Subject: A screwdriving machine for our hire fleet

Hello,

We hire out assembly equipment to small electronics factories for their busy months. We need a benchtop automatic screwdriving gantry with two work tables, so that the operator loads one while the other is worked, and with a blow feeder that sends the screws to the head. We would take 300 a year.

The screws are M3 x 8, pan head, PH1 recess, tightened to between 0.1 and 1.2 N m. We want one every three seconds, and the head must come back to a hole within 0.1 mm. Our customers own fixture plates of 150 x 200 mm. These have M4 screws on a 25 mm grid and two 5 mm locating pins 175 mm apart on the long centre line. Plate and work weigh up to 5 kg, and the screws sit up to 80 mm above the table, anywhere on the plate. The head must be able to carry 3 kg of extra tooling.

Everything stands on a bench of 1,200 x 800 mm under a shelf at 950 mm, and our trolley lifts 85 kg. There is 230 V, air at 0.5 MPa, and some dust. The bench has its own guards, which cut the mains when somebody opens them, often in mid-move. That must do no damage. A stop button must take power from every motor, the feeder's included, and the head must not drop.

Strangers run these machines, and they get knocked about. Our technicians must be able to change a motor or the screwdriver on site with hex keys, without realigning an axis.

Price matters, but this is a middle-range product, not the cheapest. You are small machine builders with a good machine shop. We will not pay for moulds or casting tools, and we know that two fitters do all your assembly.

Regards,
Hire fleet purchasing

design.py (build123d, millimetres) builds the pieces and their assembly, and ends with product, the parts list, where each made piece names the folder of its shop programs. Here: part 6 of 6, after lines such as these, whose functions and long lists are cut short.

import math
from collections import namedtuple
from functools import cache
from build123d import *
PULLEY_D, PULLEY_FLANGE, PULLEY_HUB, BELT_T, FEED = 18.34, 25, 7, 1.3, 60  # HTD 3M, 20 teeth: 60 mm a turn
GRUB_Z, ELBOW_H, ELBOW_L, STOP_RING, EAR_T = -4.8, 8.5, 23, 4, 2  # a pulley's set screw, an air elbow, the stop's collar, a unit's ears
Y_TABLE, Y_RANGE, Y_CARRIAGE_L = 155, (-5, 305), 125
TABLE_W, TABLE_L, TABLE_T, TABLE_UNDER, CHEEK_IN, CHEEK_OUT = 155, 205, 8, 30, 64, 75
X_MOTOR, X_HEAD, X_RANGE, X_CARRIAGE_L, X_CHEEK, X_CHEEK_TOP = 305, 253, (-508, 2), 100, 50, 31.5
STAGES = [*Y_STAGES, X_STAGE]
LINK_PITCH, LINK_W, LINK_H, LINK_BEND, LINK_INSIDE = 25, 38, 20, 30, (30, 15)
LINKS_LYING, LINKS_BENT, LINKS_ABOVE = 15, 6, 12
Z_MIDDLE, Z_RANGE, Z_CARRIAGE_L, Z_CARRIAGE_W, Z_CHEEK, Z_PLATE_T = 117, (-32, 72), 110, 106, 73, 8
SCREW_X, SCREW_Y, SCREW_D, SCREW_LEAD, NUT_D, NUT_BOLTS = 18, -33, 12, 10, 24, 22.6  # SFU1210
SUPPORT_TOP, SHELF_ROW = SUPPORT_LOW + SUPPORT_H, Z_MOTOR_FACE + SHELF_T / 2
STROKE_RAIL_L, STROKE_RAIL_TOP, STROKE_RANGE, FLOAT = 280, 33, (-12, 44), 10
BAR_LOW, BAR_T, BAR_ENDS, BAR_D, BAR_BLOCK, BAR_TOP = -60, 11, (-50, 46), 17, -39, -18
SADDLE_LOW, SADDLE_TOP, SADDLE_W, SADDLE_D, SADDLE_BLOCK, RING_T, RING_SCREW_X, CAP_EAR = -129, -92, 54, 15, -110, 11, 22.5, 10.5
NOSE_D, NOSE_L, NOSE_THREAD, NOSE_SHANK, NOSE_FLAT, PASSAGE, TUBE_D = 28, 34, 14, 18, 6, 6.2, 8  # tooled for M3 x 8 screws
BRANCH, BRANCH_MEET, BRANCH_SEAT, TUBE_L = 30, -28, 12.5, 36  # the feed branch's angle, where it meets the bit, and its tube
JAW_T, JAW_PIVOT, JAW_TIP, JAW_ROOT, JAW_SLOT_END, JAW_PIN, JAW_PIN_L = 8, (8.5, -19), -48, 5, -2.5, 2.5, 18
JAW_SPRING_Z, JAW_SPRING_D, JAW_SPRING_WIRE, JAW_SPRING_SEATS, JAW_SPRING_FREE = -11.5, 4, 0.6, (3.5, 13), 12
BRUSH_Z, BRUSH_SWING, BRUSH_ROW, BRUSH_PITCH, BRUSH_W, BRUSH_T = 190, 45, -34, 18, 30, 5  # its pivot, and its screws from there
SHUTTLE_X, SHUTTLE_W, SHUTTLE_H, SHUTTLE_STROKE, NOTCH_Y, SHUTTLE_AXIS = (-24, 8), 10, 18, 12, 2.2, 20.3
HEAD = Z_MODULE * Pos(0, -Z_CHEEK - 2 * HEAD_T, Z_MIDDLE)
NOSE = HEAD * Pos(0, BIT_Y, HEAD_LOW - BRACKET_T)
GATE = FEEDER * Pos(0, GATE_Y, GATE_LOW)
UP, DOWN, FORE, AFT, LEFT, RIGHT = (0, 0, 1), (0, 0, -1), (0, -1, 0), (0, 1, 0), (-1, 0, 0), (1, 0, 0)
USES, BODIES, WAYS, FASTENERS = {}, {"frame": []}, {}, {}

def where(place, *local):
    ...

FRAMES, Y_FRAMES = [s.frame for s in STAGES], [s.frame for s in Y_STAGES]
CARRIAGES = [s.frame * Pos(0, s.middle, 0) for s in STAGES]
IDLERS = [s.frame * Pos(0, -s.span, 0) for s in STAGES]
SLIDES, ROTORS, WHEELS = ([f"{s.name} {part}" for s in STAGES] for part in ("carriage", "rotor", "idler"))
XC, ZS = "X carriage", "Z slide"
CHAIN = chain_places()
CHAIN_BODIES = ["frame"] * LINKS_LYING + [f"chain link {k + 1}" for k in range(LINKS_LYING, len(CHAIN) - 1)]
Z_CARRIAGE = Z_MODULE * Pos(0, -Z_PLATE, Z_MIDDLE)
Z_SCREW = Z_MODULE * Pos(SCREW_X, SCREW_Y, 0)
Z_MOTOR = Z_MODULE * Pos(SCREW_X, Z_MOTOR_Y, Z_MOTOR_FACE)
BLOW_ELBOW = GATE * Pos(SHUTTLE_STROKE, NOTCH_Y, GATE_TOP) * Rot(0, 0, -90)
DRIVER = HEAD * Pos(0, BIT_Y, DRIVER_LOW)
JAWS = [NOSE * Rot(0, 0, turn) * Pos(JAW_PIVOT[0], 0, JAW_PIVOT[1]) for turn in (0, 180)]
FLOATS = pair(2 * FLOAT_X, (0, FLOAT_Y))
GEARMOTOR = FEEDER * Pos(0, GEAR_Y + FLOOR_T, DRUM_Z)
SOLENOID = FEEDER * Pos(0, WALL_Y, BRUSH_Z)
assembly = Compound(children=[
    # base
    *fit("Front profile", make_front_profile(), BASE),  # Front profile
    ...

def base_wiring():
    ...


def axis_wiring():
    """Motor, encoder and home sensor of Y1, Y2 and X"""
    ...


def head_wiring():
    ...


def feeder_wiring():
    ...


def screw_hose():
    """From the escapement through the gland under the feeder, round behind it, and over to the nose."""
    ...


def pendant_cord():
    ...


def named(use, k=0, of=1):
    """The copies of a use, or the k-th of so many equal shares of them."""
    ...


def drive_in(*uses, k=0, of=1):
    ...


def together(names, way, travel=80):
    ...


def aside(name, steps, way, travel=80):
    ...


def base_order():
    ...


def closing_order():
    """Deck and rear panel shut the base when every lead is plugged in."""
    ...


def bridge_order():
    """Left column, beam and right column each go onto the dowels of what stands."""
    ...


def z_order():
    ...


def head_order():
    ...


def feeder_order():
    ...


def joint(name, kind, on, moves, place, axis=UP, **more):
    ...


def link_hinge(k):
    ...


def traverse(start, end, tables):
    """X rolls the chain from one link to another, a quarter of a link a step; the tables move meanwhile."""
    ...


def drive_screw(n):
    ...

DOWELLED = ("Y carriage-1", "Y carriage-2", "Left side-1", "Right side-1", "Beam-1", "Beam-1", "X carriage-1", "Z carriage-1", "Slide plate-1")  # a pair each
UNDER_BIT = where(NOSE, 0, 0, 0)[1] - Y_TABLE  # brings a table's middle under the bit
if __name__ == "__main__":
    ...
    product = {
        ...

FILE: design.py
        # Set screws, float rods and the screws on motors, retainer, vibrator and track go in with threadlocker
        "joins": [*[[f"Idler axle-{n}", f"Tensioner-{n}", "press"] for n in (1, 2, 3)],
                  *[[nut, f"{use[3:]}-1", "press"] for use in USES if use.startswith("in ") for nut in named(use)],  # clinched
                  *[[post, "Floor-1", "press"] for post in named("Tray standoff")],
                  *[[post, sheet, "press"] for k, sheet in enumerate(("Tray-1", "Feeder floor-1")) for post in named("Board standoff", k, 2)],
                  *[[dowel, seat_in, "press"] for k, seat_in in enumerate(DOWELLED) for dowel in named("Dowel", k, len(DOWELLED))],
                  *[[dowel, "Head plate-1", "press"] for dowel in named("Bracket dowel")],
                  *[[ring, f"Idler-{k + 1}", "press"] for k in range(3) for ring in named("Idler bearing outer", k, 3)],
                  ["Foot bearing inner-1", "Ball screw-1", "press"],  # the outer ring floats in its seat
                  ["Mains switch-1", "Front profile-1", "snap"], ["Feeder switch-1", "Feeder front-1", "snap"], ["Counter-1", "Feeder front-1", "snap"],
                  *[[a, b, "linked"] for a, b in zip(["Chain fixed end-1", *named("Chain link")], named("Chain link")[:LINKS_LYING])],
                  *[[reed, "Stroke cylinder-1", "clamp"] for reed in named("Reed switch")], ["Driver cap-1", "Screwdriver-1", "clamp"],
                  ["Bit-1", "Driver spindle-1", "snap"], ["Stop relay-1", "DIN rail-1", "snap"],
                  *[[pin, "Nose-1", "press"] for pin in named("Jaw pin")],
                  ["Feed tube-2", "Escapement body-1", "press"],
                  ["Hopper-1", "Hopper wall-1", "weld"], ["Hopper front-1", "Hopper-1", "weld"], ["Drum rim-1", "Drum band-1", "weld"],  # TIG
                  *[[piece, "Drum back-1", "weld"] for piece in ("Drum band-1", "Drum hub-1", *named("Drum vane"))],
                  ["Lid-1", "Lid frame-1", "rests"], ["Pendant-1", "Lid-1", "rests"]],
        "joints": [*[joint(s.name, "slide", "frame", body, place, AFT, range=list(s.range)) for s, body, place in zip(STAGES, SLIDES, CARRIAGES)],
                   joint("Z", "slide", XC, ZS, Z_CARRIAGE, range=list(Z_RANGE)),
                   joint("stroke", "slide", ZS, "push bar", HEAD * Pos(0, 0, BAR_BLOCK), range=list(STROKE_RANGE)),
                   joint("float", "slide", "push bar", "driver", HEAD * Pos(0, 0, SADDLE_BLOCK), range=[0, FLOAT]),
                   joint("spindle", "hinge", "driver", "spindle", DRIVER, DOWN),
                   *[joint(jaw, "hinge", ZS, jaw, place, FORE, range=[0, 7]) for jaw, place in zip(("right jaw", "left jaw"), JAWS)],
                   *[joint(body, "hinge", "frame", body, place) for body, place in zip(ROTORS + WHEELS, FRAMES + IDLERS)],
                   joint("Z screw", "hinge", XC, "Z screw", Z_SCREW * Pos(0, 0, SUPPORT_TOP)), joint("Z rotor", "hinge", XC, "Z rotor", Z_MOTOR),
                   joint("drum", "hinge", "frame", "drum", GEARMOTOR, AFT),
                   joint("brush", "hinge", "frame", "brush", SOLENOID, AFT, range=[0, BRUSH_SWING]),
                   joint("shuttle", "slide", "frame", "shuttle", GATE * Pos(0, 0, SHUTTLE_AXIS), RIGHT, range=[0, SHUTTLE_STROKE]),
                   *[joint(CHAIN_BODIES[k], "hinge", CHAIN_BODIES[k - 1], CHAIN_BODIES[k], CHAIN[k], FORE, limp=True,
                           range=[-link_hinge(k) - 3 * (k > LINKS_LYING), LINK_BEND - link_hinge(k)]) for k in range(LINKS_LYING, len(CHAIN_BODIES))]],
        "loops": [{"between": [CHAIN_BODIES[-1], XC], "at": where(CHAIN[-1], 0, 0, 0), "axis": list(AFT)}],
        "stops": [*[{"joint": name, "at": end, "between": [carriage, buffer]}
                    for k, (name, ends, carriage) in enumerate((("Y1", Y_RANGE, "Y carriage-1"), ("Y2", Y_RANGE, "Y carriage-2"), ("X", X_RANGE, "X carriage-1")))
                    for end, buffer in zip(ends, named("Buffer", k, 4))],
                  {"joint": "Z", "at": Z_RANGE[0], "between": ["Z carriage-1", "Buffer-7"]}, {"joint": "Z", "at": Z_RANGE[1], "between": ["Nut housing-1", "Buffer-8"]},
                  {"joint": "stroke", "at": STROKE_RANGE[0], "between": ["Rod coupler-1", "Stop bolt-1"]},
                  {"joint": "stroke", "at": STROKE_RANGE[1], "between": ["Push bar-1", "Stop bolt-2"]},
                  {"joint": "float", "at": 0, "between": ["Float nut-1", "Push bar-1"]}, {"joint": "float", "at": FLOAT, "between": ["Float rod-1", "Push bar-1"]},
                  *[{"joint": "shuttle", "at": end, "between": ["Shuttle-1", "Escapement body-1"]} for end in (0, SHUTTLE_STROKE)]],
        "couples": [*[couple for k, (s, belt) in enumerate(zip(STAGES, ("Y belt-1", "Y belt-2", "X belt-1"))) for couple in (
                        {"follows": ROTORS[k], "drive": s.name, "ratio": 360 / FEED, "between": [f"Drive pulley-{k + 1}", f"Belt clamp-{k + 1}"], "belt": belt},
                        {"follows": WHEELS[k], "drive": ROTORS[k], "ratio": 1, "between": [f"Idler-{k + 1}", f"Drive pulley-{k + 1}"], "belt": belt})],
                    {"follows": "Z screw", "drive": "Z", "ratio": -360 / SCREW_LEAD, "between": ["Ball screw-1", "Ball nut-1"], "unit": True},
                    {"follows": "Z rotor", "drive": "Z screw", "ratio": 1, "between": ["Z pulley-1", "Screw pulley-1"], "belt": "Z belt-1"}],
        "followers": [{"joint": jaw, "between": [f"Jaw-{n}", "Bit-1"], "toward": -1} for n, jaw in ((1, "right jaw"), (2, "left jaw"))],
        "springs": [*[{"copy": f"Float spring-{k + 1}", "from": ["driver", where(HEAD, *at, SADDLE_TOP)], "to": ["push bar", where(HEAD, *at, BAR_LOW)]}
                      for k, at in enumerate(FLOATS)],
                    *[{"copy": f"Jaw spring-{n}", "from": [ZS, where(NOSE, side * JAW_SPRING_SEATS[0], 0, JAW_SPRING_Z)],
                       "to": [jaw, where(NOSE, side * JAW_SPRING_SEATS[1], 0, JAW_SPRING_Z)]} for n, side, jaw in ((1, 1, "right jaw"), (2, -1, "left jaw"))]],
        # Belts: 1.2 N m on a pitch radius of 9.55 mm gives 125 N. Z: 1.0 N m on a 10 mm lead at 90 % gives 560 N. Two thirds of that are left in motion.
        # Cylinders: the pull at 0.5 MPa and the push at 0.6 MPa. The float's springs and the driver's weight press the bit on with 29 to 47 N.
        "drives": [*[{"joint": s.name, "by": [f"Axis motor-{k + 1}", f"Axis rotor-{k + 1}"], "rated": 80, "peak": 125, "speed": 800} for k, s in enumerate(STAGES)],
                   {"joint": "Z", "by": ["Z motor-1", "Z rotor-1"], "rated": 350, "peak": 560, "speed": 300, "brake": True},
                   {"joint": "stroke", "by": ["Stroke cylinder-1", "Stroke piston-1"], "rated": 86, "peak": 120, "speed": 300},
                   {"joint": "spindle", "by": ["Screwdriver-1", "Driver spindle-1"], "rated": 0.4, "peak": 1.2, "speed": 6000},
                   {"joint": "drum", "by": ["Drum gearmotor-1", "Drum shaft-1"], "rated": 0.6, "peak": 2, "speed": 120},
                   {"joint": "brush", "by": ["Brush solenoid-1", "Brush shaft-1"], "rated": 0.01, "peak": 0.02, "speed": 360},
                   {"joint": "shuttle", "by": ["Shuttle cylinder-1", "Shuttle piston-1"], "rated": 33, "peak": 47, "speed": 200}],
        "tools": [{"on": "Nose-1", "at": where(NOSE, 0, 0, JAW_TIP), "payload_kg": 3},
                  *[{"on": f"Table-{k + 1}", "at": where(CARRIAGES[k], 0, 0, TABLE_UNDER + TABLE_T), "payload_kg": 5} for k in range(2)]],
        # 230 V, 2.3 A: fused inlet, rocker, filter; then the 24 V supply directly, and the 48 V and 30 V supplies through the stop relay.
        # 48 V, 7.3 A: four CL57 drives of 5 A; each has a 6 mm motor cable (4 x 0.75 mm2), a 5 mm encoder cable and a 3 mm enable lead.
        # 30 V, 2 A: the screwdriver, by a 7 mm cord that plugs into its top; its start and torque signals go on from its supply to the controller.
        # 24 V, 3.2 A: controller, pendant, and the relay's coil, which the stop button opens and the lower button resets.
        # Stop relay: contact 1 cuts the mains of the 48 V and 30 V supplies, 2 the interface board's 24 V, 3 the 24 V of the feeder's drives, valves and buzzer.
        # Its NC contact blocks the four drives by their enable inputs, so the charge left in the 48 V supply moves nothing.
        # Interface board: outputs for Z brake (0.21 A), stroke valve, buzzer and fan; the Y1, Y2 and X home sensors pass through it.
        # A stop thus shuts the brake and the blow valve and lifts the bit without the controller.
        # Controller outputs all source 24 V: brake, stroke valve, buzzer, driver start, and the call to the feeder.
        # Controller inputs are pulled to 0 V: four buttons, Z home, reed switch (bit up), depth sensor (screw down), relay, feeder ready.
        # GX16 link: 0 V, call, ready, and the stop loop out and back (1 A).
        # Feeder, 230 V: fused inlet, rocker, 24 V supply; its board switches drum, brush, vibrator, two valves and buzzer, and reads the screw sensor.
        # Vibration, blow time and delays are set on the feeder's operator panel, by a serial lead.
        # Earth: each inlet has a screw of its own; from a second, leads go to the supplies, the frame, each deck and panel, the cover and the chute.
        # The mains cords, the air lines to regulator and feeder, and the lead between the two GX16 sockets are plugged in on site.
        "cables": [*base_wiring(), *axis_wiring(), *head_wiring(), *feeder_wiring(), screw_hose(), pendant_cord()],
        "order": [*base_order(), *bridge_order(), *z_order(), *head_order(), *closing_order(), *aside("feeder", feeder_order(), RIGHT),
                  *together(["Pendant-1", "Pendant face-1"], UP), *drive_in("Pendant plug")],
        "show": [{"move": {"stroke": STROKE_RANGE[1], "Z": 30}, "seconds": 0.5}, *traverse(0, 2, {"Y2": (0, UNDER_BIT)}), *drive_screw(1),
                 *traverse(2, 8, {"Y2": (UNDER_BIT, 0), "Y1": (0, UNDER_BIT + 50)}), *drive_screw(2), *traverse(8, 0, {"Y1": (UNDER_BIT + 50, 0)}),
                 {"move": {"stroke": 0, "Z": 0}, "seconds": 0.5}],
        "carries": [{"on": [table], "newtons": 150} for table in named("Table")],  # 5 kg of work and the cylinder's thrust
        "spec": {"grams": 75000, "volts": 230, "watts": 560,
                 "flows": [{"of": "air", "bar": 1, "in": where(BLOW_ELBOW, 0, ELBOW_L - 2, ELBOW_H),
                            "out": where(GATE, SHUTTLE_STROKE, NOTCH_Y, TUBE_D + 2 - TUBE_L), "open": {"shuttle": SHUTTLE_STROKE}, "bore": 1.5}]},
    }
